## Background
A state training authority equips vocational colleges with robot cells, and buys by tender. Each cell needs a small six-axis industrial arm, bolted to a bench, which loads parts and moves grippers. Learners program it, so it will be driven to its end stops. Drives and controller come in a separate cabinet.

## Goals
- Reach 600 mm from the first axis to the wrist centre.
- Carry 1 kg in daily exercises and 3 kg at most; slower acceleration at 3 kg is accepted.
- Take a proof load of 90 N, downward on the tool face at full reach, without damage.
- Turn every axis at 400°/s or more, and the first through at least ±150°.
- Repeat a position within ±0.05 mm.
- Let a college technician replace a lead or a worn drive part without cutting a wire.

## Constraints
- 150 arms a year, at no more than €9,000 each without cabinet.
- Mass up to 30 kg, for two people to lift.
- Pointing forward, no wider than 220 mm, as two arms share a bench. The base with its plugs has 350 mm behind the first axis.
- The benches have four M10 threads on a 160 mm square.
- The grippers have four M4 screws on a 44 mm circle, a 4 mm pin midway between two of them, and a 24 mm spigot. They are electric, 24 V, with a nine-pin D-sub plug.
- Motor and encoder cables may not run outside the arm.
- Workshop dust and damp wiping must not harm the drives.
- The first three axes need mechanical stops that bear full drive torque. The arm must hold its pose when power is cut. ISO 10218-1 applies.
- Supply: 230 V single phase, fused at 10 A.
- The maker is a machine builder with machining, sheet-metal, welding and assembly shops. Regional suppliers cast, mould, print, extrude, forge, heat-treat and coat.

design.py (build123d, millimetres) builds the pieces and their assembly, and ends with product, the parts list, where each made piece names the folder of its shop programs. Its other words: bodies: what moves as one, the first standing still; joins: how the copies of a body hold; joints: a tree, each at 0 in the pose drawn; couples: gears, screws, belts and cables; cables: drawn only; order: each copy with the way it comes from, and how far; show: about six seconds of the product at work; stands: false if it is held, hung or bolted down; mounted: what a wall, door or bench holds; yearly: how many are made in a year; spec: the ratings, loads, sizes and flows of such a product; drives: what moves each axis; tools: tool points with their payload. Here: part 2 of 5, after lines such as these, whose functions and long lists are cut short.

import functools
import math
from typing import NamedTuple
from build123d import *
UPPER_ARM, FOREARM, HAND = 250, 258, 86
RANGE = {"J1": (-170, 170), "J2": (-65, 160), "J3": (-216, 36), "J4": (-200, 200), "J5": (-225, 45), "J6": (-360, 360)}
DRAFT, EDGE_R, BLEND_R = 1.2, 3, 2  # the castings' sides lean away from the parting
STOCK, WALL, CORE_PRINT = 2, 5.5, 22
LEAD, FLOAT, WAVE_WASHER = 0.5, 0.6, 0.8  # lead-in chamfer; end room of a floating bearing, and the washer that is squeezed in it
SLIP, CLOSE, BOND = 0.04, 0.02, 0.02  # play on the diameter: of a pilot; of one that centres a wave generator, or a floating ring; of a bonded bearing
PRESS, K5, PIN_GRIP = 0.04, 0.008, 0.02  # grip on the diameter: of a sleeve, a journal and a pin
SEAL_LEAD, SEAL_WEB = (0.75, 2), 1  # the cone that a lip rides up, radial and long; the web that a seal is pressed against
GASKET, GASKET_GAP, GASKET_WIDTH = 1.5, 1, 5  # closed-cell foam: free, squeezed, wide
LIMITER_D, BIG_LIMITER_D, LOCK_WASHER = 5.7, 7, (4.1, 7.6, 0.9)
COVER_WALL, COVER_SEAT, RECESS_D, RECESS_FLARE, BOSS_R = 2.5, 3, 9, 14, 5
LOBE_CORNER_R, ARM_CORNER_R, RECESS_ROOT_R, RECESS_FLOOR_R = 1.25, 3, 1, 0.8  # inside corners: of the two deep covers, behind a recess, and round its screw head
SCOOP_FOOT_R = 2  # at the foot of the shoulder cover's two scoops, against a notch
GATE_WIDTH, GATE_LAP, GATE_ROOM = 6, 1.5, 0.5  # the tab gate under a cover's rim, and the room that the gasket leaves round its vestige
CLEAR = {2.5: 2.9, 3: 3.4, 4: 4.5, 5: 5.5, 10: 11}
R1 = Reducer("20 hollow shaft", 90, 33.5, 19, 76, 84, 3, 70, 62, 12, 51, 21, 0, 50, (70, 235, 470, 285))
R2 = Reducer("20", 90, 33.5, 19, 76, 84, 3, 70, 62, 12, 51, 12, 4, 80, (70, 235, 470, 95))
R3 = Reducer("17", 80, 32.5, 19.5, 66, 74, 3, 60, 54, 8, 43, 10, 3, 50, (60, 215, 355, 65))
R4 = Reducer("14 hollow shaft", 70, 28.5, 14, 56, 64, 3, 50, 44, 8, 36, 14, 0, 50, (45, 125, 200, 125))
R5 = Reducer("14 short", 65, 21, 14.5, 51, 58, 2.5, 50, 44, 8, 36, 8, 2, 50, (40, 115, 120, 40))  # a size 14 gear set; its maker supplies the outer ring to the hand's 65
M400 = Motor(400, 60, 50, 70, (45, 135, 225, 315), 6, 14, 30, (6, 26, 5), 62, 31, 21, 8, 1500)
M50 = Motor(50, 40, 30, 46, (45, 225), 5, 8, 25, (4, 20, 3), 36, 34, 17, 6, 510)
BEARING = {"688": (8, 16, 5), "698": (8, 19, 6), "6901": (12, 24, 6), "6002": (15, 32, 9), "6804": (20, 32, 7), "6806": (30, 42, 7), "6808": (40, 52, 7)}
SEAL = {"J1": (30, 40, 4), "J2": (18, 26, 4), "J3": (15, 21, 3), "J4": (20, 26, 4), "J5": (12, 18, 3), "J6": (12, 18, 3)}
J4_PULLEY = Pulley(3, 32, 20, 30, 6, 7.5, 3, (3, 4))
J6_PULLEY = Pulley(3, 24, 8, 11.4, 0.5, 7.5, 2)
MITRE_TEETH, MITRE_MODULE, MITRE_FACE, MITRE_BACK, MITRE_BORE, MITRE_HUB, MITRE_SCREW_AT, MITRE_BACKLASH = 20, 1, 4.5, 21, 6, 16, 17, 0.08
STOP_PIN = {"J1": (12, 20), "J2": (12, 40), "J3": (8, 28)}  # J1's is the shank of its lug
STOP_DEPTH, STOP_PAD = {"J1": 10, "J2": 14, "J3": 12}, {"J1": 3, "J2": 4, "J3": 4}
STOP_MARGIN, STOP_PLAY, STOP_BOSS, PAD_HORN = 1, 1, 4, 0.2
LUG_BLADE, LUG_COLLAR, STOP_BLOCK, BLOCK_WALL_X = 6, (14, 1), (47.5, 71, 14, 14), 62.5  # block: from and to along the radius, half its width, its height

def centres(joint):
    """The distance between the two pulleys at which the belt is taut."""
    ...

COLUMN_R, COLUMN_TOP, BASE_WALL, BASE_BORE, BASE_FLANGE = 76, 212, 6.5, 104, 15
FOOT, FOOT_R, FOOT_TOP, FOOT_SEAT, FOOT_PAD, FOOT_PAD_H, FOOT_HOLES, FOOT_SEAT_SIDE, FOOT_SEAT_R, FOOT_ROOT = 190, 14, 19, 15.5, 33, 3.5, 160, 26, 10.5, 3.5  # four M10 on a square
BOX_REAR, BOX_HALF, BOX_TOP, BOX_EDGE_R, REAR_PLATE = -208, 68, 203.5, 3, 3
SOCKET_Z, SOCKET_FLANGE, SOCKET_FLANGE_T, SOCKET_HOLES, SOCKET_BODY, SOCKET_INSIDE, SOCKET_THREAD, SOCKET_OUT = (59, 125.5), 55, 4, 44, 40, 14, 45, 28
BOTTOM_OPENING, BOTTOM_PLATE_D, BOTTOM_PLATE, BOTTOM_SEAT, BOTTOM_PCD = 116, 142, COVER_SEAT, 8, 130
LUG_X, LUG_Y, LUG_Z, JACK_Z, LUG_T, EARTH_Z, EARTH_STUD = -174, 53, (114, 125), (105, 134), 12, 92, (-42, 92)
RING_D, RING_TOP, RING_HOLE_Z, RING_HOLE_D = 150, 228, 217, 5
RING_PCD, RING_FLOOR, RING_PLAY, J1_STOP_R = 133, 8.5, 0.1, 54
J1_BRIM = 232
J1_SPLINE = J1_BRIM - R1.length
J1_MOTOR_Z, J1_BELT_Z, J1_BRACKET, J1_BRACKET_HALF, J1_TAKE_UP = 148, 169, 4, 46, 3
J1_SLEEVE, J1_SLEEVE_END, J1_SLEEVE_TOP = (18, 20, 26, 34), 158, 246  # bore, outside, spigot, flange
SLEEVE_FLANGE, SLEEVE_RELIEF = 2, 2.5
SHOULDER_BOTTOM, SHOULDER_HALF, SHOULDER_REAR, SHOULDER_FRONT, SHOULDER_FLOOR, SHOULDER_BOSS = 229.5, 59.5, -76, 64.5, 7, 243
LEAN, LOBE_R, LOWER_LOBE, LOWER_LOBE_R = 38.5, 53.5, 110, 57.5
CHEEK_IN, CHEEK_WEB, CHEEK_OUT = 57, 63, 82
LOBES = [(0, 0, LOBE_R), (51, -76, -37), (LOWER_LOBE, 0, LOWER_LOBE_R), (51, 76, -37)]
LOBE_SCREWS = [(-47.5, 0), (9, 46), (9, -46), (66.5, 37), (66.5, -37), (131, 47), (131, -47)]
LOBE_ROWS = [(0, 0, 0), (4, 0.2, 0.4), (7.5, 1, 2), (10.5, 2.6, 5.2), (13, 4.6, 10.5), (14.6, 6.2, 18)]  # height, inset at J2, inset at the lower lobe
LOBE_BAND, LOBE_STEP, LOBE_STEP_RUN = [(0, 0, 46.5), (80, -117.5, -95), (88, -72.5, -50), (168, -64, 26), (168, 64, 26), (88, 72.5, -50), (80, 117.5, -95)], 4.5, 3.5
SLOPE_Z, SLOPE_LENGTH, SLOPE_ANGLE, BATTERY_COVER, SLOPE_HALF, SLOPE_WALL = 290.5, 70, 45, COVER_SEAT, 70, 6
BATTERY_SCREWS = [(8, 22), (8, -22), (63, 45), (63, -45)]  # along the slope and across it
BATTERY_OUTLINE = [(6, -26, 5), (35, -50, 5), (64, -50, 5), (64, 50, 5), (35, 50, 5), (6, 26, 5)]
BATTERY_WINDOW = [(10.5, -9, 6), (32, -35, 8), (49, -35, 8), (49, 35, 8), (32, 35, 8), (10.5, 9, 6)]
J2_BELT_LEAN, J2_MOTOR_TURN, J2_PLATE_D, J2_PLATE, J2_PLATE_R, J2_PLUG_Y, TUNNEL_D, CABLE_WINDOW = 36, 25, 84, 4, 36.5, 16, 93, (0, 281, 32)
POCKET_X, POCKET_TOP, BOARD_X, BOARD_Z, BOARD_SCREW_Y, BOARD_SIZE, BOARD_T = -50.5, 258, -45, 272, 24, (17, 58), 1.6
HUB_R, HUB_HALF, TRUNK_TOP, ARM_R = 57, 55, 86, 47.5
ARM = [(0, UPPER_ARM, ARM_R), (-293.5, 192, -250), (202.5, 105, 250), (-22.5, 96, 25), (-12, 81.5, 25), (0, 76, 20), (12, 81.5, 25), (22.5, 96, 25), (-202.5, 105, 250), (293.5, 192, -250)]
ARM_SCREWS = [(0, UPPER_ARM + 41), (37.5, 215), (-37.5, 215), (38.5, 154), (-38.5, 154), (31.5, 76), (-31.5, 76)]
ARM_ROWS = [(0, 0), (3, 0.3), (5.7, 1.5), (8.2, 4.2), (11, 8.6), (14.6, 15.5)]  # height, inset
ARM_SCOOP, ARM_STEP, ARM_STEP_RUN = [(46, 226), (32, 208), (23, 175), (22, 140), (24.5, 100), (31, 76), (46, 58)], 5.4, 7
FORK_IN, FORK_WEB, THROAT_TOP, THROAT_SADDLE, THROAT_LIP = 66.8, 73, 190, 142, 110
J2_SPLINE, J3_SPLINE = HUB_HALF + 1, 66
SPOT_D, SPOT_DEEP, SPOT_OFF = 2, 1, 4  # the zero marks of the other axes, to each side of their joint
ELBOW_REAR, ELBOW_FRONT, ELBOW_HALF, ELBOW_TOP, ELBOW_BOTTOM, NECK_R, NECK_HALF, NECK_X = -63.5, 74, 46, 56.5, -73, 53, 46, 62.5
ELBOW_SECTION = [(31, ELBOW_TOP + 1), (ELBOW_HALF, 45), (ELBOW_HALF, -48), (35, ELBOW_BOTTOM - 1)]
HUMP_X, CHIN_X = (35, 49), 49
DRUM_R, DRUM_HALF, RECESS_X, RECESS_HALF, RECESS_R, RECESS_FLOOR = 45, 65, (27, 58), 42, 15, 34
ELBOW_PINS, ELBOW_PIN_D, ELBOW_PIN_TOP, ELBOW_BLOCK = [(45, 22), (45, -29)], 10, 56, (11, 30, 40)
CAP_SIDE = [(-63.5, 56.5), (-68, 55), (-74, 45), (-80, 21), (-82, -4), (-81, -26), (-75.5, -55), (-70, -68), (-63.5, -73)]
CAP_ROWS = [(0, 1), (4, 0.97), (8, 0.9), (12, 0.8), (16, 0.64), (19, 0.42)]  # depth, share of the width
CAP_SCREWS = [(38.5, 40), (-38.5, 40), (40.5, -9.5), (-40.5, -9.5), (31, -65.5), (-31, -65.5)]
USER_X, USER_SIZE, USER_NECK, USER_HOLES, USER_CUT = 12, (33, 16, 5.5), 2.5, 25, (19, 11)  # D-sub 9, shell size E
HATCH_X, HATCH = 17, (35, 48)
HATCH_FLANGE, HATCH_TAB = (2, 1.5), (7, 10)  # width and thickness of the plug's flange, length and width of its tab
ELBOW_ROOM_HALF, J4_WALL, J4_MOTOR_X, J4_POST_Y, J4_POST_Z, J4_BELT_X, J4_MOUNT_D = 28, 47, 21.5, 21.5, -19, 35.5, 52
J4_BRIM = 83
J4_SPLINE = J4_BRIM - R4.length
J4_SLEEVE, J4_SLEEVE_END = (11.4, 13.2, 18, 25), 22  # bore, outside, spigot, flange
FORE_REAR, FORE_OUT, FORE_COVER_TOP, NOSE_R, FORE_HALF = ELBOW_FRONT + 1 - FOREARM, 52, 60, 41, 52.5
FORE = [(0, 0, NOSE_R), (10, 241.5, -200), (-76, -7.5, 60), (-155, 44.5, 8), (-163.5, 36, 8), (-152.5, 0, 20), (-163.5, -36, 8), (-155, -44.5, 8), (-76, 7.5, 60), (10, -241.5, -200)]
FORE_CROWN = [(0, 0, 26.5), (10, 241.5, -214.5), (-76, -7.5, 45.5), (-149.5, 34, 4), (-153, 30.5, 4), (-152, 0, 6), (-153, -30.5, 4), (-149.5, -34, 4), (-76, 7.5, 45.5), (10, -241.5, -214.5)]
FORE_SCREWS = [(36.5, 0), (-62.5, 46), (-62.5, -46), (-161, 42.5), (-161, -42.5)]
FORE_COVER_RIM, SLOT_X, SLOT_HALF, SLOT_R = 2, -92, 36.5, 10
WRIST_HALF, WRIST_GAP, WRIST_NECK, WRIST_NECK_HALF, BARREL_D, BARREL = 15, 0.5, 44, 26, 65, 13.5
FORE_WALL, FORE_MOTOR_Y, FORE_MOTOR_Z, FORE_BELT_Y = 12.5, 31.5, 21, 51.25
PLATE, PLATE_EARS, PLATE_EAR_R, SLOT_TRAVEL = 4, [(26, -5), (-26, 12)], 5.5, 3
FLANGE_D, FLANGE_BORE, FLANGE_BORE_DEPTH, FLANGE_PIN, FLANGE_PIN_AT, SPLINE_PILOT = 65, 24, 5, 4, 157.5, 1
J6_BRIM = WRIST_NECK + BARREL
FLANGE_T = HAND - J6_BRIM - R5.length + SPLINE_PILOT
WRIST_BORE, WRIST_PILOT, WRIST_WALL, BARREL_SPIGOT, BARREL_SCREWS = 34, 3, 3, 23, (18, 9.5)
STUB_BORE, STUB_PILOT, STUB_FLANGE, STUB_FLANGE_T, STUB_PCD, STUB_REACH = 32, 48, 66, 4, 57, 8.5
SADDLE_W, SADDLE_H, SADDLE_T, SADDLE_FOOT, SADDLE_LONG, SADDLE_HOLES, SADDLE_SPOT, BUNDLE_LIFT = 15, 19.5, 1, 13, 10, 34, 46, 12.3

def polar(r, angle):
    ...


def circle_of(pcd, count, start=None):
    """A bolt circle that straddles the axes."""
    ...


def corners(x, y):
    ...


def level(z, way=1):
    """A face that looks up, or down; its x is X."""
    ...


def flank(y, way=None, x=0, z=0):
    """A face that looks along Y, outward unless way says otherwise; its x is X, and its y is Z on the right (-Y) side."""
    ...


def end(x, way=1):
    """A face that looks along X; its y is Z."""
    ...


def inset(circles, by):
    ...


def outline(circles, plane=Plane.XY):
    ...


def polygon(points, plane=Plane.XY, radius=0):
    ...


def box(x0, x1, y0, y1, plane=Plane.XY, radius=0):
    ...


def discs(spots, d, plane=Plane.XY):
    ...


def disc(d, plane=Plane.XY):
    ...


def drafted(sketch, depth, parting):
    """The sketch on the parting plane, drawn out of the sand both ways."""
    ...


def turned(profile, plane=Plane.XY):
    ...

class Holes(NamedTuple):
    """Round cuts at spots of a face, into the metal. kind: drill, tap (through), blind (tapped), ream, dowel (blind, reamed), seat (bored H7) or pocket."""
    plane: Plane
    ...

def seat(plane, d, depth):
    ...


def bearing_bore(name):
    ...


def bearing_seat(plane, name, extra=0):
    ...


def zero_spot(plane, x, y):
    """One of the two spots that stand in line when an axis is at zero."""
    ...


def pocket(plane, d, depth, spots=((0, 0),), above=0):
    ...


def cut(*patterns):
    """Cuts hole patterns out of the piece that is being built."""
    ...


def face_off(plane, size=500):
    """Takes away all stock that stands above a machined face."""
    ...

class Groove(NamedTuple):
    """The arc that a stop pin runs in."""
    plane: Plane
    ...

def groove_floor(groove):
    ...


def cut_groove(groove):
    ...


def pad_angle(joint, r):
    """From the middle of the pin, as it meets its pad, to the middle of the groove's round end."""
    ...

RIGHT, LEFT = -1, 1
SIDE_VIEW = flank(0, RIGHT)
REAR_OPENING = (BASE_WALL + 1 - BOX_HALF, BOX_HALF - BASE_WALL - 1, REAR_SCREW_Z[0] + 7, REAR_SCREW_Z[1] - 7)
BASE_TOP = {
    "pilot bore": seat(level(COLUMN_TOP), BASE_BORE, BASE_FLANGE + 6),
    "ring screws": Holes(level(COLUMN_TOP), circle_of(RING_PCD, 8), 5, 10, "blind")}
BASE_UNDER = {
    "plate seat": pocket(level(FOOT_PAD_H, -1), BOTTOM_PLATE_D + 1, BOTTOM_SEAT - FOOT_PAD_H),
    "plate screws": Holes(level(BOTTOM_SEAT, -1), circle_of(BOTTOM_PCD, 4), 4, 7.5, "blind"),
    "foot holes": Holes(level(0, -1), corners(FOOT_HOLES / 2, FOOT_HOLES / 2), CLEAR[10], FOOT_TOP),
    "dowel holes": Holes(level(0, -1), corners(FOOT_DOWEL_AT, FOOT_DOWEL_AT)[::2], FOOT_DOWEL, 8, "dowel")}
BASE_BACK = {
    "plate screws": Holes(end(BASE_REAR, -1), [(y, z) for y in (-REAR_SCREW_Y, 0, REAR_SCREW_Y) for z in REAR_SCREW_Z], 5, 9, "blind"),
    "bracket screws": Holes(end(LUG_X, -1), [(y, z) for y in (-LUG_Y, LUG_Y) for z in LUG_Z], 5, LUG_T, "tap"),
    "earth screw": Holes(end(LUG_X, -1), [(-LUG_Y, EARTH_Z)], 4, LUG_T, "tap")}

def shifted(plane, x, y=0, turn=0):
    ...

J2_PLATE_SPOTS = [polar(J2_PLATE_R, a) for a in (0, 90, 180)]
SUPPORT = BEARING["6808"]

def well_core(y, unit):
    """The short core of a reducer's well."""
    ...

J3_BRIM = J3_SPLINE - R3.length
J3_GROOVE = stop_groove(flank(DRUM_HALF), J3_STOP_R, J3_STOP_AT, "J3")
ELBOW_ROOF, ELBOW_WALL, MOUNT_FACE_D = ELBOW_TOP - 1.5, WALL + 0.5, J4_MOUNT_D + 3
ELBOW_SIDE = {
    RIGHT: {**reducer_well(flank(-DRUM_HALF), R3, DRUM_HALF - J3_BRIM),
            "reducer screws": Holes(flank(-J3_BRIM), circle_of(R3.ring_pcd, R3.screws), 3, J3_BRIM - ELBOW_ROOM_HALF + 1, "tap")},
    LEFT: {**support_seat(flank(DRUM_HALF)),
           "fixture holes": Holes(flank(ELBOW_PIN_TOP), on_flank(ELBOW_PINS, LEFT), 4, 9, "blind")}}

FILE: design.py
ELBOW_NOSE = {
    "reducer well": pocket(end(ELBOW_FRONT), R4.d + 2, ELBOW_FRONT - (J4_BRIM - R4.ring - 4)),
    "spline seat": seat(end(J4_BRIM - R4.ring - 4), R4.spline_d, R4.length - R4.ring - 4),
    "mount bore": seat(end(J4_SPLINE), R4.mouth, 10),
    "reducer screws": Holes(end(J4_SPLINE), circle_of(R4.spline_pcd, R4.screws), CLEAR[3], 10)}
ELBOW_BACK = {"cap screws": Holes(end(ELBOW_REAR, -1), CAP_SCREWS, 4, 9, "blind")}
ELBOW_SPOTS = [zero_spot(level(DRUM_R + 0.2), 0, SPOT_OFF - DRUM_HALF), zero_spot(level(NECK_HALF + 0.4), ELBOW_FRONT - SPOT_OFF, 0)]
ELBOW_UP = {"socket screws": Holes(level(ELBOW_ROOF), [(USER_X + v * USER_HOLES / 2, 0) for v in (-1, 1)], 3, 7, "tap")}


def elbow_section(wall=0, share=1):
    half = [(y * share, z) for y, z in ELBOW_SECTION]
    with BuildSketch() as sketch:
        add(polygon(half + [(-y, z) for y, z in half[::-1]]))
        if wall:
            offset(amount=-wall, kind=Kind.INTERSECTION)
        fillet(sketch.vertices(), 4)
    return sketch.sketch


def neck(x0, x1):
    """The round of the neck on both sides of J4, along X."""
    return turned([(0, x0), (NECK_R, x0), (NECK_R, x1), (0, x1)], end(0))


@functools.cache
def elbow_outside():
    """As it comes out of the sand, parted on y = 0."""
    rear, front, rise = ELBOW_REAR - STOCK - 1, ELBOW_FRONT + STOCK + 1, NECK_HALF + 0.4
    side = [(rear, ELBOW_BOTTOM), (CHIN_X, ELBOW_BOTTOM), (NECK_X + 1, -rise), (front, -rise), (front, rise), (HUMP_X[1], rise), (HUMP_X[0], ELBOW_TOP), (rear, ELBOW_TOP)]
    with BuildSketch() as rounded:
        add(polygon(side))
        fillet([v for v in rounded.vertices() if rear < v.X < NECK_X], 2 * EDGE_R)
    with BuildPart() as part:
        extrude(end(rear - 1).location * elbow_section(), front - rear + 2)
        add(drafted(rounded.sketch, ELBOW_HALF + 1, SIDE_VIEW), mode=Mode.INTERSECT)
        add(turned([(NECK_R + 14, NECK_X - 2), (NECK_R + 40, NECK_X - 2), (NECK_R + 40, front + 2), (NECK_R, front + 2), (NECK_R, NECK_X + 3), (NECK_R + 2, NECK_X + 1)], end(0)), mode=Mode.SUBTRACT)
        for way in (RIGHT, LEFT):
            with BuildPart(mode=Mode.PRIVATE) as recess:
                ends = ((RECESS_X[0] + EDGE_R, EDGE_R), (RECESS_X[1] - RECESS_R, RECESS_R))
                shape = [(x, v * (RECESS_HALF - r), r) for v in (-1, 1) for x, r in ends[::-v]]
                extrude(outline(shape), ELBOW_HALF + 2 - RECESS_FLOOR, taper=2 * DRAFT)
            add(flank(way * (ELBOW_HALF + 2), -way).location * recess.part, mode=Mode.SUBTRACT)
            lean = (DRUM_HALF + STOCK) * math.tan(math.radians(DRAFT))
            add(turned([(0, 10), (DRUM_R + lean * 0.85, 10), (DRUM_R, DRUM_HALF + STOCK), (0, DRUM_HALF + STOCK)], flank(0, way)) & slab_beyond(way * (RECESS_FLOOR - 2)))
        for x, z in ELBOW_PINS:
            with BuildPart(mode=Mode.PRIVATE) as pin:  # a web ties each post to the drum
                extrude(outline([(x, -z, ELBOW_PIN_D / 2 + 0.5), (0.8 * x, -0.8 * z, ELBOW_PIN_D / 2 - 1)]), ELBOW_PIN_TOP - 30, taper=DRAFT)
            add(flank(30).location * pin.part)
        with BuildPart(mode=Mode.PRIVATE) as block:
            extrude(box(30, RECESS_X[1] + 2, *ELBOW_BLOCK[:2], radius=1), ELBOW_BLOCK[2] - RECESS_FLOOR + 1, taper=2 * DRAFT)
        add(flank(1 - RECESS_FLOOR).location * block.part)
    return part.part


def slab_beyond(y):
    return Solid.extrude(box(-200, 200, -200, 200, flank(y)).face(), (0, 4 * y, 0))


@functools.cache
def elbow_room():
    """The core, with its prints at the rear, in the neck and in the left drum."""
    rear = ELBOW_REAR - CORE_PRINT
    with BuildPart() as room:
        extrude(end(rear).location * elbow_section(ELBOW_WALL), J4_WALL - STOCK - rear)
        extrude(box(-18, 18, ELBOW_BOTTOM + 17, -R4.spline_d / 2 - 6, end(J4_WALL - 10), 5), 12)
        with BuildSketch(end(J4_WALL - 10)):  # room for the J4 mount's ears, round its seat
            add(box(-ELBOW_ROOM_HALF - 5, ELBOW_ROOM_HALF + 5, J4_POST_Z - 14, J4_POST_Z + 14))
            Circle(J4_MOUNT_D / 2 + 0.5, mode=Mode.SUBTRACT)
        extrude(amount=10.5)
        extrude(polygon([(HUMP_X[0] - 3, ELBOW_TOP - WALL), (J4_WALL, NECK_HALF - WALL), (J4_WALL, ELBOW_TOP + 5), (HUMP_X[0] - 3, ELBOW_TOP + 5)], SIDE_VIEW), ELBOW_HALF, both=True, mode=Mode.SUBTRACT)
        extrude(disc(2 * DRUM_R + 1, flank(-ELBOW_ROOM_HALF)), 30, mode=Mode.SUBTRACT)
        for way in (RIGHT, LEFT):
            extrude(box(15, ELBOW_FRONT, 0.5 - RECESS_HALF - WALL, RECESS_HALF + WALL - 0.5, flank(way * ELBOW_ROOM_HALF), 8), 30, mode=Mode.SUBTRACT)
        extrude(discs(CAP_SCREWS, 2 * BOSS_R, end(rear)), CORE_PRINT + 15, mode=Mode.SUBTRACT)
        back = DRUM_HALF - J3_GROOVE.depth - 4
        add(turned([(0, 10), (DRUM_R - 7, 10), (DRUM_R - 7, back, 3), (SUPPORT[1] / 2 - 2 - STOCK, back), (SUPPORT[1] / 2 - 2 - STOCK, DRUM_HALF + CORE_PRINT), (0, DRUM_HALF + CORE_PRINT)], flank(0, LEFT)))
        step, mouth, spline, ring = J4_BRIM - R4.ring - 4 + STOCK, R4.mouth / 2 - STOCK, R4.spline_d / 2 - STOCK, R4.d / 2 + 1 - STOCK
        add(turned([(0, 30), (mouth, 30), (mouth, J4_SPLINE + STOCK), (spline, J4_SPLINE + STOCK), (spline, step), (ring, step), (ring, ELBOW_FRONT + CORE_PRINT), (0, ELBOW_FRONT + CORE_PRINT)], end(0)))
    return room.part


def elbow_openings():
    """The floors of the milled cuts in the roof and the belly."""
    cuts = {"socket seat": (USER_X, (USER_SIZE[0] + 3, USER_SIZE[1] + 2), level(ELBOW_ROOF)), "socket opening": (USER_X, USER_CUT, level(ELBOW_TOP - 8)), "hatch": (HATCH_X, HATCH, level(ELBOW_BOTTOM + 8, -1)),
            "plug seat": (HATCH_X, [side + 2 * HATCH_FLANGE[0] + 0.5 for side in HATCH], level(ELBOW_BOTTOM + HATCH_FLANGE[1], -1)),
            "finger notch": (HATCH_X - HATCH[0] / 2 - HATCH_FLANGE[0] - HATCH_TAB[0] / 2 - 1, [side + 5 for side in HATCH_TAB], level(ELBOW_BOTTOM + HATCH_FLANGE[1] + 1, -1))}
    return {name: box(x - long / 2, x + long / 2, -wide / 2, wide / 2, plane, 3.5) for name, (x, (long, wide), plane) in cuts.items()}


def make_elbow():
    with BuildPart() as part:
        add(elbow_outside())
        add([elbow_room(), well_core(J3_BRIM, R3)], mode=Mode.SUBTRACT)
        for plane in (end(ELBOW_REAR, -1), end(ELBOW_FRONT), flank(DRUM_HALF), flank(-DRUM_HALF)):
            face_off(plane)
        extrude(disc(MOUNT_FACE_D, end(J4_WALL, -1)), STOCK + 1, mode=Mode.SUBTRACT)
        for floor in elbow_openings().values():
            extrude(floor, 10, mode=Mode.SUBTRACT)
        cut(*ELBOW_SIDE[RIGHT].values(), *ELBOW_SIDE[LEFT].values(), *ELBOW_NOSE.values(), *ELBOW_BACK.values(), *ELBOW_UP.values(), *ELBOW_SPOTS)
        cut_groove(J3_GROOVE)
    return part.part


# ================================================================ forearm
FORE_BRIM = J4_BRIM - FOREARM
HUB_IN = WRIST_HALF + WRIST_GAP
J5_BRIM = WRIST_HALF - SPLINE_PILOT + R5.length
LIP = J5_BRIM - R5.ring
# J5's motor lies above the axis and drives on the right, J6's below and on the left; the x of each plane runs forward.
FORE_MOTOR = {way: flank(way * FORE_MOTOR_Y, way, -math.sqrt(centres(joint) ** 2 - FORE_MOTOR_Z ** 2), -way * FORE_MOTOR_Z) for way, joint in ((RIGHT, "J5"), (LEFT, "J6"))}
FORE_SIDE = {way: {
    "hub relief": pocket(flank(way * FORE_OUT), R5.d + 1.2, FORE_OUT - SLOT_HALF - WALL),
    "hub bore": seat(flank(way * (SLOT_HALF + WALL)), R5.d, SLOT_HALF + WALL - LIP),
    "lip bore": pocket(flank(way * LIP), R5.spline_d + 2, 8),
    "lip screws": Holes(flank(way * LIP), circle_of(R5.ring_pcd, R5.screws if way == RIGHT else 4), R5.ring_screw, LIP - HUB_IN, "tap"),
    "motor plate faces": pocket(FORE_MOTOR[way].offset(STOCK), 2 * PLATE_EAR_R + SLOT_TRAVEL + 2, STOCK, PLATE_EARS, 19),
    "motor plate screws": Holes(FORE_MOTOR[way], PLATE_EARS, 4, 7.5, "blind"),
    "cover screws": Holes(flank(way * FORE_OUT), FORE_SCREWS, 4, 7, "blind")} for way in (RIGHT, LEFT)}
FORE_BACK = {
    "reducer seat": seat(end(FORE_REAR, -1), R4.d, FORE_BRIM - FORE_REAR),
    "bearing seat": bearing_seat(end(FORE_BRIM, -1), "6804"),
    "ring relief": pocket(end(FORE_BRIM + BEARING["6804"][2], -1), J4_SLEEVE[3] + 2, SLEEVE_RELIEF),
    "sleeve seat": seat(end(FORE_BRIM + BEARING["6804"][2] + SLEEVE_RELIEF, -1), J4_SLEEVE[2], 4),
    "reducer screws": Holes(end(FORE_BRIM, -1), circle_of(R4.ring_pcd, R4.screws), 3, 7, "blind")}
FORE_SPOTS = [zero_spot(level(NECK_HALF + 0.3), FORE_REAR + SPOT_OFF, 0), zero_spot(level(NOSE_R), 0, -HUB_IN - SPOT_OFF)]


def fork_plan(grow=0):
    """The slot that the hand swings through, seen from above."""
    return box(SLOT_X - grow, 200, -SLOT_HALF - grow, SLOT_HALF + grow, radius=SLOT_R + grow)


@functools.cache
def forearm_outside():
    """As it comes out of the sand, parted on z = 0."""
    out, rear = FORE_OUT + STOCK + 1, FORE_REAR - STOCK - 1
    with BuildSketch() as plan:
        add(box(-200, 100, -out, out))
        add(fork_plan(), mode=Mode.SUBTRACT)
    with BuildPart() as hubs:
        extrude(disc(2 * NOSE_R, SIDE_VIEW), FORE_OUT)
        add(drafted(box(-60, 60, -SLOT_HALF - 4, STOCK + 0.8 - HUB_IN), 50, Plane.XY), mode=Mode.INTERSECT)
        mirror(about=Plane.XZ)
    with BuildPart() as collar:
        add(neck(rear - 1, FORE_REAR + 30))
        add(drafted(box(rear, 0, -NECK_HALF - 0.3, NECK_HALF + 0.3), NECK_HALF, Plane.XY), mode=Mode.INTERSECT)
    with BuildPart() as part:
        extrude(outline(FORE, SIDE_VIEW), 2 * FORE_OUT, both=True)
        add(drafted(plan.sketch, FORE_HALF + 2, Plane.XY), mode=Mode.INTERSECT)
        add([hubs.part, collar.part])
    return part.part


@functools.cache
def forearm_room():
    """The core, with its prints in both flanks."""
    with BuildPart() as room:
        extrude(outline(inset(FORE, WALL - 0.5), SIDE_VIEW), FORE_OUT + CORE_PRINT, both=True)
        extrude(fork_plan(WALL), FORE_HALF, both=True, mode=Mode.SUBTRACT)
        extrude(box(FORE_REAR, FORE_BRIM + FORE_WALL, -R4.d / 2 - 2, R4.d / 2 + 2), FORE_HALF, both=True, mode=Mode.SUBTRACT)
        for way, plane in FORE_MOTOR.items():
            extrude(discs(FORE_SCREWS, 2 * BOSS_R - 1, flank(way * (FORE_OUT - 14))), 14 + CORE_PRINT, mode=Mode.SUBTRACT)
            (x0, y0), (x1, y1) = PLATE_EARS
            ledge = plane.offset(-12)
            extrude(box(M50.side / 2 + 1.5, x0 + 12, y0 - 7, y0 + 7, ledge, 2), 12 + STOCK, mode=Mode.SUBTRACT)
            extrude(box(x1 - 14, -M50.side / 2 - 1.5, y1 - 5, y1 + 18, ledge, 2), 12 + STOCK, mode=Mode.SUBTRACT)
            add(turned([(0, 0), (R5.spline_d / 2 + 1 - STOCK, 0), (R5.spline_d / 2 + 1 - STOCK, LIP + STOCK), (R5.d / 2 - STOCK, LIP + STOCK), (R5.d / 2 - STOCK, SLOT_HALF + WALL + 1), (0, SLOT_HALF + WALL + 1)], flank(0, way)))
    return room.part


def make_forearm():
    with BuildPart() as part:
        add(forearm_outside())
        add(forearm_room(), mode=Mode.SUBTRACT)
        for plane in (end(FORE_REAR, -1), flank(FORE_OUT), flank(-FORE_OUT)):
            face_off(plane)
        extrude(disc(2 * NOSE_R + 4, SIDE_VIEW), HUB_IN, both=True, mode=Mode.SUBTRACT)
        cut(*FORE_SIDE[RIGHT].values(), *FORE_SIDE[LEFT].values(), *FORE_BACK.values(), *FORE_SPOTS)
    return part.part


# ================================================================ covers: the rim lies on z = 0
# Each is gated at one end, where its rim is wide; the x of each plane points outward
LOBE_GATE, ARM_GATE, FORE_GATE = shifted(Plane.XY, -LOBE_R, 0, 180), shifted(Plane.XY, 0, UPPER_ARM + ARM_R, 90), shifted(Plane.XY, FORE[5][0] - FORE[5][2], 0, 180)


def lofted(sections, ruled=False):
    with BuildPart() as part:
        loft(sections, ruled)
    return part.part


def notch(x, y, way, grow, z0, z1):
    """The recess round a screw head; it opens toward the rim, and widens upward for the mould."""
    def at(z):
        r = RECESS_D / 2 + grow + (z - z0) * math.tan(math.radians(DRAFT))
        return outline([(0, 0, r), (20, 0, r + 20 * math.sin(math.radians(RECESS_FLARE)))], shifted(level(z), x, y, way))

    return lofted([at(z0), at(z1)], True)


def creases(room):
    """The edges above the rim at which two faces meet at an angle."""
    normals = {}
    for face in room.faces():
        for edge in face.edges():
            if (middle := edge @ 0.5).Z > 0:
                normals.setdefault(edge, []).append(face.normal_at(middle))
    return [edge for edge, pair in normals.items() if pair[0].get_angle(pair[-1]) > 8]


def shelled(outside, room, rim, screws, corner_r=0):
    """A cover from its outside and the room under it; the wall follows each recess. corner_r rounds its inside corners."""
    ways = [(x, y, math.degrees(math.atan2(out.Y, out.X))) for x, y in screws for out in [rim.wire().closest_points(Vector(x, y))[0] - Vector(x, y)]]
    with BuildPart() as hollow:
        add(room)
        if corner_r:
            fillet(creases(hollow.part), corner_r)
        add([notch(*way, COVER_WALL - 0.2, -2, 25) for way in ways], mode=Mode.SUBTRACT)
        if corner_r:
            fillet(creases(hollow.part), RECESS_ROOT_R)
    with BuildPart() as recesses:
        add([notch(*way, 0, COVER_SEAT, 25) for way in ways])
        if corner_r:
            fillet(recesses.edges().group_by(Axis.Z)[0], RECESS_FLOOR_R)
    with BuildPart() as part:
        add(outside)
        add([hollow.part, recesses.part], mode=Mode.SUBTRACT)
        cut(Holes(level(COVER_SEAT), screws, LIMITER_D, COVER_SEAT))
    return part.part


def lobes_at(z, upper, lower):
    """The lobes' outline, drawn in by one amount at J2 and by another at the lower lobe."""
    return outline([(x, y, r - by) for (x, y, r), by in zip(LOBES, (upper, upper, lower, upper))], level(z))


def make_shoulder_cover():
    top = LOBE_ROWS[-1][0]
    step = top - LOBE_STEP
    with BuildPart() as scoops:
        extrude(box(-100, 200, -100, 100, level(step)), LOBE_STEP + 1)
        add(lofted([outline(inset(LOBE_BAND, -LOBE_STEP_RUN), level(step - 0.2)), outline(LOBE_BAND, level(top + 0.2))], True), mode=Mode.SUBTRACT)
        fillet(scoops.faces().sort_by(Axis.Z)[0].inner_wires().edges(), SCOOP_FOOT_R)
    with BuildPart() as room:
        add(lofted([lobes_at(z, by, by + extra) for z, by, extra in ((-1, COVER_WALL + 0.3, 0), (4, COVER_WALL + 0.5, 0), (step - COVER_WALL, COVER_WALL + 1.8, 1))], True))
        with BuildPart(mode=Mode.PRIVATE) as band:
            add(lofted([outline(inset(LOBE_BAND, by), level(z)) for z, by in ((step - COVER_WALL - 0.5, -1), (top - COVER_WALL, 1))], True))
            add(lofted([lobes_at(step - COVER_WALL - 0.5, 4.6, 5.6), lobes_at(top - COVER_WALL, 7.5, 16)], True), mode=Mode.INTERSECT)
        add(band.part)
    with BuildPart() as outside:
        add(lofted([lobes_at(*row) for row in LOBE_ROWS]))
        add(scoops.part, mode=Mode.SUBTRACT)
    return shelled(outside.part, room.part, outline(LOBES), LOBE_SCREWS, LOBE_CORNER_R)


def arm_scoop(z, run):
    """The hollow along one edge of the upper-arm cover."""
    with BuildSketch(level(z)) as sketch:
        with BuildLine():
            edge = Spline(*[(x + run, y) for x, y in ARM_SCOOP])
            Polyline(edge @ 1, (70, ARM_SCOOP[-1][1]), (70, ARM_SCOOP[0][1]), edge @ 0)
        make_face()
    return sketch.sketch

def make_arm_cover():
    top = ARM_ROWS[-1][0]
    step = top - ARM_STEP
    scoop = lofted([arm_scoop(step, ARM_STEP_RUN), arm_scoop(top + 0.2, 0)], True)
    lining = Pos(-1, 0, -COVER_WALL) * scoop
    scoop = scoop.fillet(ARM_CORNER_R, [scoop.faces().sort_by(Axis.Z)[0].edges().sort_by(Axis.X)[0]])
    with BuildPart() as room:
        add(lofted([outline(inset(ARM, by), level(z)) for z, by in ((-1, COVER_WALL + 0.3), (3.8, COVER_WALL + 0.8), (5.7, 4.7), (top - COVER_WALL, ARM_ROWS[-1][1] + 1))], True))
        add([lining, lining.mirror(Plane.YZ)], mode=Mode.SUBTRACT)
    with BuildPart() as outside:
        add(lofted([outline(inset(ARM, by), level(z)) for z, by in ARM_ROWS]))
        add([scoop, scoop.mirror(Plane.YZ)], mode=Mode.SUBTRACT)
    return shelled(outside.part, room.part, outline(ARM), ARM_SCREWS, ARM_CORNER_R)


def make_forearm_cover():
    top = FORE_COVER_TOP - FORE_OUT - GASKET_GAP
    outside = lofted([outline(FORE), outline(inset(FORE, 0.1), level(FORE_COVER_RIM)), outline(FORE_CROWN, level(top))], True)
    room = lofted([outline(inset(FORE, 3.8), level(-1)), outline(inset(FORE, 4), level(0.8)), outline(inset(FORE_CROWN, 0.3), level(top - COVER_WALL + 0.3))], True)
    return shelled(outside, room, outline(FORE), FORE_SCREWS)


def cap_body(wall):
    """The elbow's section, drawn in toward the rear and cut by the dome of the side view."""
    with BuildPart() as part:
        rows = CAP_ROWS if not wall else [(-1, 1), *((deep - wall * (1 - share) * 1.6, share) for deep, share in CAP_ROWS[1:])]
        add(lofted([Pos(0, 0, deep) * elbow_section(wall, share) for deep, share in rows]))
        with BuildSketch(Plane.YZ):
            with BuildLine():
                dome = Spline(*[(z - wall * math.copysign(min(abs(z + 8) / 60, 1), z + 8), ELBOW_REAR - x - GASKET_GAP - wall * (x < -69)) for x, z in CAP_SIDE])
                Polyline(dome @ 1, ((dome @ 1).X, -3), ((dome @ 0).X, -3), dome @ 0)
            make_face()
        extrude(amount=ELBOW_HALF + 2, both=True, mode=Mode.INTERSECT)
    return part.part


def make_elbow_cap():
    return shelled(cap_body(0), cap_body(COVER_WALL + 0.3), elbow_section(), CAP_SCREWS)


# ================================================================ sheet pieces, lying on z = 0
def gasket_shape(rim, inside, screws):
    """A band along the rim, with an ear round each screw."""
    with BuildSketch() as sketch:
        add(rim)
        with BuildSketch(mode=Mode.SUBTRACT):
            add(inside)
            add(discs(screws, 2 * BOSS_R + 1), mode=Mode.SUBTRACT)
        add(discs(screws, LIMITER_D), mode=Mode.SUBTRACT)
    return sketch.sketch


def plate(sketch, thickness):
    with BuildPart() as part:
        extrude(sketch, thickness)
    return part.part


def make_side_gasket(circles, screws, gate):
    """It is notched where its cover is gated; the seal runs on behind the notch."""
    half = GATE_WIDTH / 2 + 2 * GATE_ROOM
    with BuildPart() as part:
        extrude(gasket_shape(outline(circles), outline(inset(circles, GASKET_WIDTH)), screws), GASKET)
        extrude(box(-GATE_LAP - GATE_ROOM, half, -half, half, gate, 2 * GATE_ROOM), GASKET, mode=Mode.SUBTRACT)
    return part.part


def make_elbow_gasket():
    return plate(gasket_shape(elbow_section(), elbow_section(GASKET_WIDTH), CAP_SCREWS), GASKET)


def battery_cover_shape(window=False):
    with BuildSketch() as sketch:
        add(outline(BATTERY_OUTLINE))
        add(discs(BATTERY_SCREWS, LIMITER_D), mode=Mode.SUBTRACT)
        if window:
            add(outline(BATTERY_WINDOW), mode=Mode.SUBTRACT)
    return sketch.sketch


def make_battery_cover():
    return plate(battery_cover_shape(), BATTERY_COVER)


def make_battery_gasket():
    return plate(battery_cover_shape(window=True), GASKET)


SOCKET_SCREWS = corners(SOCKET_HOLES / 2, SOCKET_HOLES / 2)
STUD_HOLE = Holes(level(REAR_PLATE), [EARTH_STUD], 4, REAR_PLATE)
LIMITER_HOLES = Holes(level(REAR_PLATE), BASE_BACK["plate screws"].spots, BIG_LIMITER_D, REAR_PLATE, "ream")


def rear_outline():
    return box(-BOX_HALF, BOX_HALF, FOOT_PAD_H, BOX_TOP - 1, radius=BOX_EDGE_R)


def connector_plate_shape():
    with BuildSketch() as sketch:
        add(rear_outline())
        add(discs([(0, z) for z in SOCKET_Z], SOCKET_BODY + 0.6), mode=Mode.SUBTRACT)
        add(discs([(x, y + z) for x, y in SOCKET_SCREWS for z in SOCKET_Z], CLEAR[4]), mode=Mode.SUBTRACT)
    return sketch.sketch


def make_connector_plate():
    """Its inside is left bare of paint, so that the earth stud and the sockets' screws bond plate and shells."""
    with BuildPart() as part:
        extrude(connector_plate_shape(), REAR_PLATE)
        cut(STUD_HOLE, LIMITER_HOLES)
    return part.part


def make_connector_gasket():
    with BuildPart() as part:
        extrude(rear_outline(), GASKET)
        extrude(box(*REAR_OPENING, radius=6), GASKET, mode=Mode.SUBTRACT)
        cut(LIMITER_HOLES)
    return part.part


def bottom_plate_shape(window=False):
    with BuildSketch() as sketch:
        Circle(BOTTOM_PLATE_D / 2)
        add(discs(BASE_UNDER["plate screws"].spots, LIMITER_D), mode=Mode.SUBTRACT)
        if window:
            Circle(BOTTOM_OPENING / 2, mode=Mode.SUBTRACT)
    return sketch.sketch


def make_bottom_plate():
    return plate(bottom_plate_shape(), BOTTOM_PLATE)


def make_bottom_gasket():
    return plate(bottom_plate_shape(window=True), GASKET)


def slots(spots, d, turn=0):
    """Slots along the belt, in which it is tensioned."""
    with BuildSketch() as sketch:
        with Locations(*spots):
            SlotCenterToCenter(SLOT_TRAVEL, d, turn)
    return sketch.sketch


def motor_holes(motor):
    return [polar(motor.pcd / 2, angle) for angle in motor.holes]


def motor_plate_shape(motor, rim, spots, screw, turn=0):
    with BuildSketch() as sketch:
        add(rim)
        Circle(motor.pilot / 2 + 0.15, mode=Mode.SUBTRACT)
        add(slots(spots, CLEAR[screw], turn), mode=Mode.SUBTRACT)
    return sketch.sketch


def eared(half, ears, r):
    """A motor's square with an ear for each slot."""
    with BuildSketch() as sketch:
        RectangleRounded(2 * half, 2 * half + 1, 2)
        for x, y in ears:
            with Locations((x - math.copysign(3, x), y)):
                SlotCenterToCenter(6 + SLOT_TRAVEL, 2 * r)
    return sketch.sketch


J4_EARS = [(centres("J4") + J4_POST_Z, way * J4_POST_Y) for way in (RIGHT, LEFT)]
J4_PLATE = [(-17, -17, 4), (12, -20.5, 5), (26, -20.5, 5), (centres("J4"), 0, -20), (26, 20.5, 5), (12, 20.5, 5), (-17, 17, 4)]
MOTOR_PLATES = {
    "J2": (M400, J2_PLATE, lambda: motor_plate_shape(M400, disc(J2_PLATE_D), J2_PLATE_SPOTS, 4, J2_BELT_LEAN + J2_MOTOR_TURN)),
    "small": (M50, PLATE, lambda: motor_plate_shape(M50, eared(M50.side / 2 + 0.5, PLATE_EARS, PLATE_EAR_R), PLATE_EARS, 4)),
    "J4": (M50, PLATE, lambda: motor_plate_shape(M50, outline(J4_PLATE), J4_EARS, 3))}


def plate_taps(which):
    motor, thickness, _ = MOTOR_PLATES[which]
    return Holes(level(thickness), motor_holes(motor), 4, thickness, "tap")


def make_motor_plate(which):
    _, thickness, shape = MOTOR_PLATES[which]
    with BuildPart() as part:
        extrude(shape(), thickness)
        cut(plate_taps(which))
    return part.part


# The J1 bracket lies about the motor's axis, on the motor's flange; its forked leg hangs down behind, round the upper socket's wires.
# Four jack screws push it off the base's lugs until the belt is taut and runs true, which takes up 3 mm each way of the casting's scatter;
# four cap screws between them lock it. All are reached from the rear opening.
BRACKET_LEG, BRACKET_NOSE, BRACKET_DROP = centres("J1") + LUG_X - J1_TAKE_UP, 36, J1_MOTOR_Z - JACK_Z[0] + 6
BRACKET_WING, BRACKET_WINDOW = (LUG_Y + 6.5, 8), (24, 15)  # half the width, and how far below the top each begins
BRACKET_FACE = end(BRACKET_LEG - J1_BRACKET, -1)
BRACKET_HOLES = Holes(BRACKET_FACE, [(y, z - J1_MOTOR_Z) for y, z in BASE_BACK["bracket screws"].spots], CLEAR[5], J1_BRACKET)
BRACKET_TAPS = {"motor screws": Holes(level(J1_BRACKET), motor_holes(M400), 4, J1_BRACKET, "tap"),
                "jack screws": Holes(BRACKET_FACE, [(y, z - J1_MOTOR_Z) for y in (-LUG_Y, LUG_Y) for z in JACK_Z], 5, J1_BRACKET, "tap")}


def make_j1_bracket():
    t, back = J1_BRACKET, BRACKET_LEG - J1_BRACKET
    with BuildPart() as part:
        with BuildSketch(SIDE_VIEW) as side:
            add(polygon([(BRACKET_NOSE, 0), (BRACKET_NOSE, t), (back, t), (back, -BRACKET_DROP), (BRACKET_LEG, -BRACKET_DROP), (BRACKET_LEG, 0)]))
            fillet(side.vertices().sort_by_distance((back, t))[0], 2 * t)
            fillet(side.vertices().sort_by_distance((BRACKET_LEG, 0))[0], t)
        extrude(amount=J1_BRACKET_HALF, both=True)
        extrude(box(-BRACKET_WING[0], BRACKET_WING[0], -BRACKET_DROP, -BRACKET_WING[1], end(back), 4), t)
        extrude(box(-BRACKET_WINDOW[0], BRACKET_WINDOW[0], -2 * BRACKET_DROP, -BRACKET_WINDOW[1], end(back), 4), t, mode=Mode.SUBTRACT)
        extrude(disc(M400.pilot + 0.3), t, mode=Mode.SUBTRACT)
        cut(BRACKET_HOLES, *BRACKET_TAPS.values())
    return part.part


BELT_FLANGE = 1


def make_belt_flange():
    """The front flange of the J4 pulley, bonded on once the belt hangs on it."""
    p = J4_PULLEY
    with BuildPart() as part:
        with BuildSketch():
            Circle(p.d / 2 + p.rim + 1)
            Circle(p.bore / 2 + 0.2, mode=Mode.SUBTRACT)
            add(box(0, p.key_top + 0.3, -p.key / 2 - 0.2, p.key / 2 + 0.2), mode=Mode.SUBTRACT)
        extrude(amount=BELT_FLANGE)
    return part.part


def make_stop_pad(joint, groove):
    """It fills the round end of its groove, on the origin, and is hollowed to the pin; the joint's axis lies toward -x."""
    axis, pin = Plane((-groove.r, 0, 0)), -pad_angle(joint, groove.r)
    with BuildPart() as part:
        extrude(groove_floor(groove._replace(plane=axis, start=3 * pin, stop=0, depth=0)), groove.depth - STOP_PLAY, dir=(0, 0, 1))
        with BuildSketch(shifted(axis, 0, 0, pin)):
            add(discs([(groove.r, 0)], STOP_PIN[joint][0]))
            add(box(0, 2 * groove.r, -groove.r, PAD_HORN * STOP_PIN[joint][0]))
        extrude(amount=groove.depth, mode=Mode.SUBTRACT)
    return part.part


J1_PAD = (STOP_PIN["J1"][0], STOP_DEPTH["J1"] - 0.5, STOP_PAD["J1"])


def make_cable_saddle():
    t, a, foot = SADDLE_T, SADDLE_W / 2, SADDLE_W / 2 + SADDLE_T + SADDLE_FOOT
    half = [(foot, 0), (foot, t), (a + t, t), (a + t, SADDLE_H + t)]
    inner = [(a, SADDLE_H), (a, 0)]
    with BuildPart() as part:
        with BuildSketch(SIDE_VIEW) as side:
            add(polygon(half + [(-x, z) for x, z in half[::-1]] + [(-x, z) for x, z in inner[::-1]] + inner))
            for (x, z), radius in ((half[2], t), (half[3], 2 * t), (inner[0], t), (inner[1], 2 * t)):
                fillet([side.vertices().sort_by_distance((way * x, z))[0] for way in (-1, 1)], radius)
        extrude(amount=SADDLE_LONG / 2, both=True)
        cut(Holes(level(t), [(way * SADDLE_HOLES / 2, 0) for way in (-1, 1)], CLEAR[3], t))
    return part.part


SADDLE_PAD, CELL_PAD = (SADDLE_W - 1, SADDLE_LONG + 4, 6), (BOARD_SIZE[0] - 1, 26, 6)


def make_pad(size):
    return plate(box(-size[0] / 2, size[0] / 2, -size[1] / 2, size[1] / 2, radius=1), size[2])


BOARD_HOLES = [(0, way * BOARD_SCREW_Y) for way in (RIGHT, LEFT)]
BOARD_PLUGS, BOARD_OUT, BOARD_PLUG_TOP = [(-4.5, y) for y in (15, 7.5, -7.5, -15)], (-4.5, 0), 5.5


def make_battery_board():
    with BuildPart() as part:
        extrude(box(-BOARD_SIZE[0] / 2, BOARD_SIZE[0] / 2, -BOARD_SIZE[1] / 2, BOARD_SIZE[1] / 2, radius=3), BOARD_T)
        cut(Holes(level(BOARD_T), BOARD_HOLES, 3.2, BOARD_T))
    return part.part


# ================================================================ turned pieces: outlines (r, z, chamfer) about z
def lathe_piece(profile, *patterns):
    with BuildPart() as part:
        add(turned(profile))
        cut(*patterns)
    return part.part


def pilot(d, play=SLIP):
    return (d - play) / 2


RING_UNDER = J1_SPLINE - RING_FLOOR
RING_BOSS = RING_UNDER - SEAL["J1"][2]
RING_STEP, RING_SEAT = J1_BRIM - R1.ring - 5, J1_SPLINE - BEARING["6806"][2] - FLOAT
RING = [(SEAL["J1"][1] / 2, RING_BOSS, LEAD), (25, RING_BOSS, LEAD), (25, RING_UNDER), ((BASE_BORE - RING_PLAY) / 2, RING_UNDER, 1), ((BASE_BORE - RING_PLAY) / 2, COLUMN_TOP), (RING_D / 2, COLUMN_TOP, LEAD),
        (RING_D / 2, RING_TOP, LEAD), (R1.d / 2 + 0.8, RING_TOP, LEAD), (R1.d / 2 + 0.8, RING_STEP), (R1.spline_d / 2, RING_STEP, LEAD), (R1.spline_d / 2, J1_SPLINE),
        (bearing_bore("6806") / 2, J1_SPLINE, LEAD), (bearing_bore("6806") / 2, RING_SEAT), (18.5, RING_SEAT), (18.5, RING_UNDER), (SEAL["J1"][1] / 2, RING_UNDER)]
RING_SINK = 8
RING_HOLES = {
    "counterbores": pocket(level(RING_TOP), 10, RING_SINK, BASE_TOP["ring screws"].spots),
    "ring screws": Holes(level(RING_TOP - RING_SINK), BASE_TOP["ring screws"].spots, CLEAR[5], RING_TOP - RING_SINK - COLUMN_TOP),
    "reducer screws": Holes(level(J1_SPLINE), circle_of(R1.spline_pcd, R1.screws), CLEAR[3], RING_FLOOR)}
RING_MARKS = [Holes(flank(way * RING_D / 2, z=RING_HOLE_Z), [(0, 0)], RING_HOLE_D, 8, "dowel") for way in (RIGHT, LEFT)]
RING_SPOT = zero_spot(end(-RING_D / 2, -1), 0, RING_TOP - SPOT_OFF)
J1_STOP = RANGE["J1"][1] + STOP_MARGIN
J1_GROOVE = Groove(level(RING_TOP), J1_STOP_R, -RANGE["J1"][1], RANGE["J1"][1], STOP_PIN["J1"][0] + STOP_PLAY, STOP_DEPTH["J1"])
BLOCK_SEAT = shifted(level(RING_TOP - STOP_BLOCK[3]), 0, 0, 180)


def block_outline(play=0, plane=Plane.XY):
    inner, outer, half, _ = STOP_BLOCK
    return box(inner + play / 2, outer - play / 2, play / 2 - half, half - play / 2, plane, 4.5 - play / 2)


def make_j1_ring():
    with BuildPart() as part:
        add(turned(RING))
        cut(*RING_HOLES.values(), *RING_MARKS, RING_SPOT)
        cut_groove(J1_GROOVE)
        extrude(block_outline(plane=BLOCK_SEAT), STOP_BLOCK[3], mode=Mode.SUBTRACT)
    return part.part


LUG_TIP = RING_TOP - STOP_DEPTH["J1"] + STOP_PLAY - SHOULDER_BOTTOM
LUG = [(0, LUG_TIP), (STOP_PIN["J1"][0] / 2 - 0.1, LUG_TIP, LEAD), (STOP_PIN["J1"][0] / 2 - 0.1, -LUG_COLLAR[1]), (LUG_COLLAR[0] / 2, -LUG_COLLAR[1]), (LUG_COLLAR[0] / 2, 0),
       (STOP_PIN["J1"][0] / 2, 0), (STOP_PIN["J1"][0] / 2, STOP_PIN["J1"][1], LEAD), (0, STOP_PIN["J1"][1])]


def make_stop_lug():
    """Pressed into the shoulder up to its collar, with the flats of its blade along the radius."""
    with BuildPart() as part:
        add(turned(LUG))
        for way in (RIGHT, LEFT):
            extrude(box(-10, 10, way * LUG_BLADE / 2, way * 10, level(LUG_TIP)), -LUG_TIP - LUG_COLLAR[1], mode=Mode.SUBTRACT)
    return part.part


class Cartridge(NamedTuple):
    """Holds the seal and the two bearings of an input shaft; z = 0 is the face that it is bolted down on."""
    spigot: float
    reach: float
    flange_d: float
    flange: float
    boss_d: float
    top: float
    bearing: str
    throat: float
    pcd: float
    screws: int
    screw: float
    seal: tuple
    spacer: float = 0

    @property
    def floor(self):
        return self.top - 2 * BEARING[self.bearing][2] - self.spacer

    @property
    def profile(self):
        bore, spigot, flange, web = bearing_bore(self.bearing) / 2, pilot(self.spigot, CLOSE), pilot(self.flange_d, CLOSE), self.floor - SEAL_WEB
        return [(self.seal[1] / 2, -self.reach, LEAD), (spigot, -self.reach, LEAD), (spigot, 0), (flange, 0, LEAD), (flange, self.flange, LEAD), (self.boss_d / 2, self.flange),
                (self.boss_d / 2, self.top, LEAD), (bore, self.top, LEAD), (bore, self.floor), (self.throat / 2, self.floor), (self.throat / 2, web), (self.seal[1] / 2, web)]

    @property
    def holes(self):
        return Holes(level(self.flange), circle_of(self.pcd, self.screws), CLEAR[self.screw], self.flange)


CARTRIDGE = {"J2": Cartridge(R2.mouth, CHEEK_WEB - J2_SPLINE + 2.5, R2.spline_d, 5, 42, 14, "6002", 22.5, R2.spline_pcd, R2.screws, 3, SEAL["J2"]),
             "J3": Cartridge(R3.mouth, FORK_WEB - J3_SPLINE + 2.5, R3.spline_d + 1, 4, 33, 7, "6901", 17.5, R3.spline_pcd, R3.screws, 3, SEAL["J3"]),
             "J5": Cartridge(24, 6.5, R5.d, 5.5, 25, 12, "698", 15, R5.ring_pcd, R5.screws, R5.ring_screw, SEAL["J5"], 2)}
CARTRIDGE_Y = {"J2": CHEEK_WEB, "J3": FORK_WEB, "J5": J5_BRIM}


def make_cartridge(joint):
    return lathe_piece(CARTRIDGE[joint].profile, CARTRIDGE[joint].holes)


STUB_END = -STUB_REACH - SUPPORT[2]
STUB_JOURNAL = SUPPORT[0] - CLOSE  # the bearing slides on it against a wave washer: the reducer alone locates the link
STUB = [(STUB_BORE / 2, STUB_END, 1), (STUB_JOURNAL / 2, STUB_END, LEAD), (STUB_JOURNAL / 2, FLOAT - STUB_REACH), (SUPPORT[0] / 2 + 1.7, FLOAT - STUB_REACH), (SUPPORT[0] / 2 + 1.7, -6), (pilot(STUB_PILOT), -6, LEAD),
        (pilot(STUB_PILOT), 0), (STUB_FLANGE / 2, 0, LEAD), (STUB_FLANGE / 2, STUB_FLANGE_T, LEAD), (STUB_BORE / 2, STUB_FLANGE_T, 2)]
STUB_HOLES = Holes(level(STUB_FLANGE_T), circle_of(STUB_PCD, 4), CLEAR[4], STUB_FLANGE_T)


def make_cheek_stub():
    return lathe_piece(STUB, STUB_HOLES)


def sleeve_profile(sizes, length, head):
    """Its spigot is pressed into the turning link; its flange holds it square, and is shut in behind the bearing."""
    bore, outside, spigot, flange = (d / 2 for d in sizes)
    back = -head - SLEEVE_FLANGE
    return [(bore, -length, 0.3), (outside, -length), (outside, back), (flange, back), (flange, -head), (spigot + PRESS / 2, -head), (spigot + PRESS / 2, 0, LEAD), (bore, 0, 1)]


SLEEVE = {"J1": sleeve_profile(J1_SLEEVE, J1_SLEEVE_TOP - J1_SLEEVE_END, J1_SLEEVE_TOP - J1_BRIM - BEARING["6806"][2] - SLEEVE_RELIEF),
          "J4": sleeve_profile(J4_SLEEVE, J4_BRIM + FORE_WALL - J4_SLEEVE_END, FORE_WALL - BEARING["6804"][2] - SLEEVE_RELIEF)}


def make_sleeve(joint):
    return lathe_piece(SLEEVE[joint])


# Wrist pieces lie at their distance from the wrist centre.
SMALL, CROSS, JOURNAL = BEARING["688"], BEARING["698"], BEARING["6806"]
SMALL_SEAT, CROSS_SEAT, JOURNAL_SEAT, TRUNNION_JOURNAL = bearing_bore("688"), bearing_bore("698"), bearing_bore("6806"), JOURNAL[0] - CLOSE
GEAR_BEARING, TRUNNION_BEARING, BARREL_BEARING, JOURNAL_AT, TRUNNION_FLANGE, CAP_TOP, TRUNNION_THROAT = MITRE_BACK + 2, 35.5, 51, 26, 5, 36, 15
TRUNNION_FLOOR, J6_PULLEY_AT = TRUNNION_BEARING + CROSS[2], FORE_BELT_Y - J6_PULLEY.middle
TRUNNION_WEB = TRUNNION_FLOOR + SEAL_WEB
TRUNNION_TOP = TRUNNION_WEB + SEAL["J6"][2] + LEAD
TRUNNION = [(CROSS[1] / 2 + 0.5, WRIST_HALF - WRIST_PILOT, LEAD), (pilot(WRIST_BORE), WRIST_HALF - WRIST_PILOT, LEAD), (pilot(WRIST_BORE), WRIST_HALF), (R5.spline_d / 2 + 0.5, WRIST_HALF, 0.3),
            (R5.spline_d / 2 + 0.5, WRIST_HALF + TRUNNION_FLANGE, 0.3), (JOURNAL[0] / 2 + 1.7, WRIST_HALF + TRUNNION_FLANGE), (JOURNAL[0] / 2 + 1.7, JOURNAL_AT - FLOAT), (TRUNNION_JOURNAL / 2, JOURNAL_AT - FLOAT),
            (TRUNNION_JOURNAL / 2, JOURNAL_AT + JOURNAL[2] + 1, LEAD), (12.5, JOURNAL_AT + JOURNAL[2] + 1), (12.5, TRUNNION_TOP, LEAD), (SEAL["J6"][1] / 2, TRUNNION_TOP, LEAD), (SEAL["J6"][1] / 2, TRUNNION_WEB),
            (TRUNNION_THROAT / 2, TRUNNION_WEB), (TRUNNION_THROAT / 2, TRUNNION_FLOOR), (CROSS_SEAT / 2, TRUNNION_FLOOR), (CROSS_SEAT / 2, MITRE_BACK + 1), (CROSS[1] / 2 + 0.5, MITRE_BACK)]
WRIST_BOLT_TURN = 7.5  # sets one bolt midway between the two grease ways
# The two holes of the bolt circle that would cut the J6 shaft's way are left out.
WRIST_BOLTS = [(x, y) for x, y in circle_of(R5.spline_pcd, R5.screws, 180 / R5.screws + WRIST_BOLT_TURN) if y < R5.spline_pcd / 2 - 5]
TRUNNION_HOLES = Holes(level(WRIST_HALF + TRUNNION_FLANGE), WRIST_BOLTS, CLEAR[3], TRUNNION_FLANGE)
BEARING_CAP = [(R5.spline_d / 2 + 1.25, LIP), (pilot(R5.d), LIP, LEAD), (pilot(R5.d), CAP_TOP, LEAD), (19, CAP_TOP, LEAD), (19, JOURNAL_AT + JOURNAL[2]), (JOURNAL_SEAT / 2, JOURNAL_AT + JOURNAL[2]),
               (JOURNAL_SEAT / 2, JOURNAL_AT - 1, LEAD), (R5.spline_d / 2 + 1.25, JOURNAL_AT - 1)]
BEARING_CAP_HOLES = Holes(level(CAP_TOP), FORE_SIDE[LEFT]["lip screws"].spots, CLEAR[R5.ring_screw], CAP_TOP - LIP)
HOUSING = [(SMALL_SEAT / 2, MITRE_BACK + 1.5, LEAD), (pilot(BARREL_SPIGOT), MITRE_BACK + 1.5, LEAD), (pilot(BARREL_SPIGOT), WRIST_NECK), (BARREL_D / 2, WRIST_NECK, 1), (BARREL_D / 2, J6_BRIM, 0.3),
           (pilot(R5.race - 2, CLOSE), J6_BRIM), (pilot(R5.race - 2, CLOSE), J6_BRIM + 1, 0.3), (6.75, J6_BRIM + 1), (6.75, BARREL_BEARING + SMALL[2]), (SMALL_SEAT / 2, BARREL_BEARING + SMALL[2])]
HOUSING_SINK = 4.5
HOUSING_HOLES = {
    "counterbores": pocket(level(J6_BRIM + 1), 6, HOUSING_SINK, corners(*BARREL_SCREWS)),
    "neck screws": Holes(level(J6_BRIM + 1 - HOUSING_SINK), corners(*BARREL_SCREWS), CLEAR[3], BARREL + 1 - HOUSING_SINK),
    "reducer screws": Holes(level(J6_BRIM), circle_of(R5.ring_pcd, R5.screws), R5.ring_screw, 9, "blind"),
    "zero mark": pocket(level(J6_BRIM), 3, 4, [(BARREL_D / 2 + 0.3, 0)])}
FLANGE = [(0, SPLINE_PILOT), (R5.spline_d / 2 + SLIP / 2, SPLINE_PILOT), (R5.spline_d / 2 + SLIP / 2, 0, 0.3), (FLANGE_D / 2, 0, LEAD), (FLANGE_D / 2, FLANGE_T, LEAD), (FLANGE_BORE / 2, FLANGE_T, LEAD),
          (FLANGE_BORE / 2, FLANGE_T - FLANGE_BORE_DEPTH), (0, FLANGE_T - FLANGE_BORE_DEPTH)]
FLANGE_SINK = 3.5
FLANGE_HOLES = {
    "counterbores": pocket(level(FLANGE_T), 6, FLANGE_SINK, circle_of(R5.spline_pcd, R5.screws, 0)),
    "reducer screws": Holes(level(FLANGE_T - FLANGE_SINK), circle_of(R5.spline_pcd, R5.screws, 0), CLEAR[3], FLANGE_T - FLANGE_SINK - SPLINE_PILOT),
    "tool threads": Holes(level(FLANGE_T), circle_of(R5.spline_pcd, 4, -22.5), 4, FLANGE_T - SPLINE_PILOT, "tap"),  # a tool's screws may enter 7 deep
    "tool pin": Holes(level(FLANGE_T), [polar(R5.spline_pcd / 2, -FLANGE_PIN_AT)], FLANGE_PIN, FLANGE_T - SPLINE_PILOT, "ream")}
FLANGE_SPOT = zero_spot(end(FLANGE_D / 2), 0, FLANGE_T / 2)


def make_trunnion():
    return lathe_piece(TRUNNION, TRUNNION_HOLES)


def make_bearing_cap():
    return lathe_piece(BEARING_CAP, BEARING_CAP_HOLES)


def make_j6_housing():
    return lathe_piece(HOUSING, *HOUSING_HOLES.values())


def make_tool_flange():
    return lathe_piece(FLANGE, *FLANGE_HOLES.values(), FLANGE_SPOT)


WAVE_GAP, WAVE_HUB, COLLAR_D = 3.5, {R2: 14, R3: 12.5, R5: 10}, 10.4
J6_WAVE = J6_BRIM + R5.length - WAVE_GAP
# Bore, outside, length. Three lie between inner rings; the fourth, on the J6 shaft, backs the wave generator. The end screws clamp them.
SPACER_BORE = R5.bore + 0.1
SPACER = {"trunnion": (SPACER_BORE, COLLAR_D, TRUNNION_BEARING - GEAR_BEARING - CROSS[2]), "barrel": (SPACER_BORE, COLLAR_D, BARREL_BEARING - GEAR_BEARING - SMALL[2]),
          "J5": (SPACER_BORE, COLLAR_D, CARTRIDGE["J5"].spacer), "hub": (SPACER_BORE, COLLAR_D, J6_WAVE - WAVE_HUB[R5] - BARREL_BEARING - SMALL[2])}
